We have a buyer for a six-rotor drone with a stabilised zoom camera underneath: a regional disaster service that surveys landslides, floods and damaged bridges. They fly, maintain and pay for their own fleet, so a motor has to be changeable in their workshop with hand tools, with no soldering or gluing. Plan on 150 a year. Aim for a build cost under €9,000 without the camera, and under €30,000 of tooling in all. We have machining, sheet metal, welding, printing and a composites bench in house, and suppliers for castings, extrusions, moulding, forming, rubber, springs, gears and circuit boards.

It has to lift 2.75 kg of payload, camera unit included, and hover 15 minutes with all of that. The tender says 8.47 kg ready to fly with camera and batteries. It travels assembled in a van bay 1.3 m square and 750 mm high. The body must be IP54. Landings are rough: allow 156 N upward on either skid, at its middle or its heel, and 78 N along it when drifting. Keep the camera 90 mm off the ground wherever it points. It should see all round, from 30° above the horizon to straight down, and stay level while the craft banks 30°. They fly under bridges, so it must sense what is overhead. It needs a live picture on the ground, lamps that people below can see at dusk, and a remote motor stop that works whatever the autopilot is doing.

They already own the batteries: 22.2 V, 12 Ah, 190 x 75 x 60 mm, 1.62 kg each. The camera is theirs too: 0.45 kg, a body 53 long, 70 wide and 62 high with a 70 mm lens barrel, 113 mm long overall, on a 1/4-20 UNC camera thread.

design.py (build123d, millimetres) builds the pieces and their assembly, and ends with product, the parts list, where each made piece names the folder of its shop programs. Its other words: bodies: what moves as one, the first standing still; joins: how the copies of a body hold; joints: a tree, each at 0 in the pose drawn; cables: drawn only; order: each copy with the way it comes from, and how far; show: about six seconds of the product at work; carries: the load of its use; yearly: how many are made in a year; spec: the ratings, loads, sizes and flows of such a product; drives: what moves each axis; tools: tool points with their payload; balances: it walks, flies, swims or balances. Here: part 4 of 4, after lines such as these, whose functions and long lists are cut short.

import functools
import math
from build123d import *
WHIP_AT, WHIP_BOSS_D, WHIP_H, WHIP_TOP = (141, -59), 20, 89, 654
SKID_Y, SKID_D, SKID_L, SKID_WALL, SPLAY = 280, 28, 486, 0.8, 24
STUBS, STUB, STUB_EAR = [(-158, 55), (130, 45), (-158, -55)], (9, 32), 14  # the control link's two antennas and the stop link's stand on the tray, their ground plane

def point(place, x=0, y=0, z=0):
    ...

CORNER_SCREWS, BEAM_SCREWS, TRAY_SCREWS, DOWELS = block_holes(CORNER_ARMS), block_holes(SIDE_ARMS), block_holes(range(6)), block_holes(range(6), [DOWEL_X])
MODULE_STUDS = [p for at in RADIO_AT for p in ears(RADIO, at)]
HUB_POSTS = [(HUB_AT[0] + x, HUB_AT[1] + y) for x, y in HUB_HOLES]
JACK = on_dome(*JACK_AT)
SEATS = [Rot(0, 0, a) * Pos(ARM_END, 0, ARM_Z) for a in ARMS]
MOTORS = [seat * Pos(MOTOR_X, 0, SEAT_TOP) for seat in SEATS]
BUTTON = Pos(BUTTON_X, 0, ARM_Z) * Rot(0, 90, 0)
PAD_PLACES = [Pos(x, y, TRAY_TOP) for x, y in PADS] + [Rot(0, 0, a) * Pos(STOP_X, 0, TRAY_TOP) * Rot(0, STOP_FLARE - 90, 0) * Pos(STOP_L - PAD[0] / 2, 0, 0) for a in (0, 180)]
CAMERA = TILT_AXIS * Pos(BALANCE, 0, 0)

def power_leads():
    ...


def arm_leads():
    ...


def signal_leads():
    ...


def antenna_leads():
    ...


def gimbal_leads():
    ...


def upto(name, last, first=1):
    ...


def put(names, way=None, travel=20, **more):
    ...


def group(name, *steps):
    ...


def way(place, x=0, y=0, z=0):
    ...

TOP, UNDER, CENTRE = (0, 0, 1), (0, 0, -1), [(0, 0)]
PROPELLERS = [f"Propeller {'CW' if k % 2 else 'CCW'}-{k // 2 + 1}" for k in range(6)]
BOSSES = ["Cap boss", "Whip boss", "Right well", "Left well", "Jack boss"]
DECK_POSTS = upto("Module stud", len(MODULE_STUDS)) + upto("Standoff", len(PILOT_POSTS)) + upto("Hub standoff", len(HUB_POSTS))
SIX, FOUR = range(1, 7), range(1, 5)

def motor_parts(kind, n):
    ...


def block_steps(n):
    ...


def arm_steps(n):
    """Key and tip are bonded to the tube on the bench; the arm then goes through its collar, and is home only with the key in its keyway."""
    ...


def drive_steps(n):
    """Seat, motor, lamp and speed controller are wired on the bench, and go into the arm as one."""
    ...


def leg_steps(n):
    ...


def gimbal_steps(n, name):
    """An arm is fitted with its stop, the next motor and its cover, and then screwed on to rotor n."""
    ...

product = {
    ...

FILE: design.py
    # Rails. 22.2 V, 55 to 68 A in hover and 160 A peak: two packs, each behind its 100 A fuse, by 10 AWG and an XT90-S to its own ideal diode on the hub.
    #   The speed controllers are set not to brake, since the diodes take no current back.
    #   Six branches, each through a 40 A fuse and a transistor on the hub, by XT60 and 14 AWG (27 A) along an arm to its 40 A controller; by three 16 AWG phases to the motor.
    #   Each transistor has its own gate resistor, clamp and latch, which its own branch holds on: no lead, plug or part is common to their staying on.
    #   The stop button is on a hand-held transmitter, which is left out, and so is worked from outside the rotors. Its receiver has its own antenna and a lead to the hub.
    #   Its start contact sets the six latches, and nothing else makes the drives live. Its two stop contacts, closed together, cut the drives, whatever the autopilot does,
    #   and stay closed until the next start; a lost link or an open lead cuts nothing.
    #   The hub passes a start on only with the link live, the stop leads whole and the packs within 0.1 V of each other.
    #   If link or lead fails in flight, it tells the autopilot by the avionics lead, and telemetry warns the pilot to land.
    #   The main switch on the tail turns on the converters and the payload outlet; while the drives are live, two of their branches keep these on without it.
    #   The canopy is opened and shut, and its plug and the packs' are mated, only with the drives stopped and the main switch off.
    #   The switch's ring lamp and the hub's buzzer tell whether the autopilot is armed. Unplugging the packs isolates the craft.
    # 12 V, 20 mA, from the current-limited outlets of four speed controllers: the lamps, which so show that the drives are live.
    # 22.2 V, 3 A, behind a 5 A fuse and a transistor on the hub: by the payload cable and two ways a pole of its plug to the gimbal controller, which feeds modem and pilot's camera at 5 V,
    #   the pan motor, and through the slip ring and the hollow shafts the roll and tilt motors, their encoders and the camera; the camera's gyro hangs on the tilt motor's driver.
    # 12 V, 0.4 A, from a converter with its own fuse: the video radio.
    # 5 V, 0.9 A, from two converters, each with its own fuse and diode, so that either may fail: the stop receiver, the autopilot, and from its ports,
    #   each behind a self-resetting fuse, the control and telemetry radios, the stereo camera and, through the canopy's plug, the GNSS cap.
    # Each speed controller has a signal lead from the autopilot and stops its motor when the signal ends; the transmitter's stop command and the arming check act there.
    # The control radio listens on two stubs, and on the gold socket when an outside antenna takes the place of its cap.
    "cables": [*power_leads(), *arm_leads(), *signal_leads(), *antenna_leads(), *gimbal_leads()],
    "order": [
        put("Deck-1"),
        put(DECK_POSTS + upto("Gland", 2) + upto("Vent", 2), UNDER, 15),
        put(upto("Gland nut", 4), TOP),
        put(["Control radio-1", "Telemetry radio-1", "Video radio-1", "Stop receiver-1"], TOP),
        put(upto("Module nut", len(MODULE_STUDS)), TOP),
        group("hub", put("Power hub-1"), put(upto("Motor socket", 6) + upto("Pack socket", 2), TOP)),
        put("@hub", TOP),
        put(upto("Hub screw", len(HUB_POSTS)), TOP, 30),
        put(upto("Soft mount", 4), TOP),
        put("Autopilot-1", TOP),
        put("Autopilot cover-1", TOP),
        put("Autopilot weight-1", TOP),
        put(upto("Autopilot screw", 4), TOP),
        *[step for n in SIX for step in block_steps(n)],
        put(upto("Block screw", len(CORNER_SCREWS)), UNDER),
        group("landing gear", put("Leg beam-1"), *leg_steps(1), *leg_steps(2), put(upto("Socket screw", 8), TOP)),
        put("@landing gear", UNDER, 40),
        put(upto("Beam screw", 8), UNDER, 25),
        put("Belly seal-1", TOP, 70),
        group("shell", put("Body-1"), *[put(f"Collar seal-{n}", way(SEATS[n - 1], x=1), 10) for n in SIX],
              put("Main switch-1", way(BUTTON, z=1), 30), put("Panel nut-1", path=[[-60, 0, 0], [0, 0, 60]])),
        put("@shell", TOP, 70),
        *[step for n in SIX for step in arm_steps(n)],
        *[step for n in SIX for step in drive_steps(n)],
        put(upto("Seat screw", 6), TOP, 10),
        put(upto("Seat screw", 12, 7) + upto("Controller screw", 6), UNDER, 10),
        put(upto("Motor plug", 6), TOP, 50),
        group("tray", put("Battery tray-1"), put(upto("Pack pad", len(PAD_PLACES)), TOP), put(upto("Canopy post", 4) + ["Stereo camera-1", "Canopy socket-1"], TOP),
              put(upto("Post screw", 4) + upto("Stereo screw", 2) + ["Panel nut-2"] + upto("Antenna jack", 5, 3), UNDER),
              put(upto("Antenna nut", 5, 3), TOP), put(upto("Stub antenna", len(STUBS)), TOP)),
        put("@tray", TOP, 30),
        put(upto("Tray screw", len(TRAY_SCREWS)), TOP),
        group("case", put("Option case-1"), put(upto("Lid insert", 4), TOP, 10), put("Payload socket-1", (0, 1, 0)), put("Gland nut-5", (0, -1, 0), 9),
              group("pan motor", put(motor_parts("Gimbal", 1)), put(["Slip ring-1", "Slip ring rotor-1"], TOP, 30)), put("@pan motor", UNDER, 30), put(upto("Stator screw", 4), TOP, 25),
              put("Pilot camera-1", (-1, 0, 0), 30), put(upto("Eye screw", 2), (-1, 0, 0)), put(["Gimbal controller-1", "Modem-1"], TOP, 30), put(upto("Shelf screw", 4), TOP, 35),
              group("lid", put("Case lid-1"), put(upto("Drop pin", 2), UNDER, 25), put(upto("Damper", 4), TOP), put(upto("Damper screw", 4) + ["Case gasket-1"], UNDER)),
              put("@lid", TOP), put(upto("Lid screw", 4), TOP), put("Damper plate-1", TOP), put(upto("Damper top screw", 4) + upto("Drop washer", 2), TOP), put(upto("Drop screw", 2), TOP)),
        put("@case", UNDER, 30),
        put(upto("Hanger screw", 4), UNDER),
        put("Payload plug-1", (0, 1, 0), 12),
        *gimbal_steps(1, "Pan"),
        *gimbal_steps(2, "Roll"),
        put("Cradle-1", (0, 1, 0)),
        put(upto("Cradle screw", 4) + ["Cable bush-1", "Camera gyro-1"], (0, 1, 0), 12),
        put(upto("Gyro screw", 2), (0, 1, 0), 10),
        put(["Camera-1", "Camera glass-1"], way(CAMERA, x=-1), 70),
        put("Camera screw-1", way(CAMERA, z=-1)),
        put("Camera plug-1", way(CAMERA, z=1), 8),
        put(upto("Pack", 2), TOP, 70),
        put(upto("Strap", 2), in_place="wound"),
        put(upto("Pack plug", 2), TOP, 50),
        put("Gasket-1", TOP, 100),
        group("canopy", put("Canopy-1"), put([f"{name}-1" for name in BOSSES[:4]], UNDER, 120), put("Jack boss-1", -JACK.z_dir, 30),
              put("Nose frame-1", UNDER, 120), put("Nose cowl-1", TOP, 110), put("Hem ring-1", UNDER),
              put(["Port window-1", "Port window-2", "Finder window-1", "GNSS cap-1"], TOP, 45), put(upto("Cap screw", 2) + ["Antenna jack-1"], UNDER, 110),
              put("Antenna jack-2", -JACK.z_dir, 30), put("Antenna nut-1", TOP), put("Antenna nut-2", JACK.z_dir), put("Whip antenna-1", TOP), put("Jack cap-1", JACK.z_dir)),
        put("Canopy plug-1", TOP),
        put("@canopy", TOP, 90),
        put(upto("Canopy seal", 4), TOP, 30),
        put(upto("Canopy screw", 4), TOP, 35),
        put(PROPELLERS, TOP),
        put(upto("Propeller cap", 6), TOP),
        put(upto("Propeller screw", 12), TOP),
    ],
    "show": [{"move": {**{f"rotor {n}": (turns if n % 2 else -turns) * 360 for n in SIX}, "pan": pan, "roll": roll, "tilt": tilt}, "seconds": 1.5, "steady": True}
             for turns, pan, roll, tilt in ((3, 0, 0, -80), (7, 110, 25, -35), (11, -110, -25, -20), (15, 0, 0, 0))],
    "carries": [{"on": ["Leg beam-1"], "newtons": 27}],
    "spec": {
        "grams": 7070 + 1400,
        "size": [None, None, WHIP_TOP],
        "volts": 22.2,
        "ip": 54,  # the body; gimbal and camera are payload
        "loads": [{"on": "Motor seat-2", "newtons": 29, "way": TOP, "at": point(MOTORS[1])},  # a rotor's full thrust
                  {"on": "Battery tray-1", "newtons": 96, "way": UNDER},  # both packs in a landing at 3 g
                  {"on": "Skid-1", "newtons": 156, "way": TOP, "at": [0, -SKID_Y, 0]},  # half the loaded craft in that landing
                  {"on": "Skid-1", "newtons": 156, "way": TOP, "at": [SKID_L / 2, -SKID_Y, 0]},  # the same on a skid's heel
                  {"on": "Skid-1", "newtons": 78, "way": [1, 0, 0], "at": [0, -SKID_Y, 0]}],  # its drag while the craft drifts
    },
}
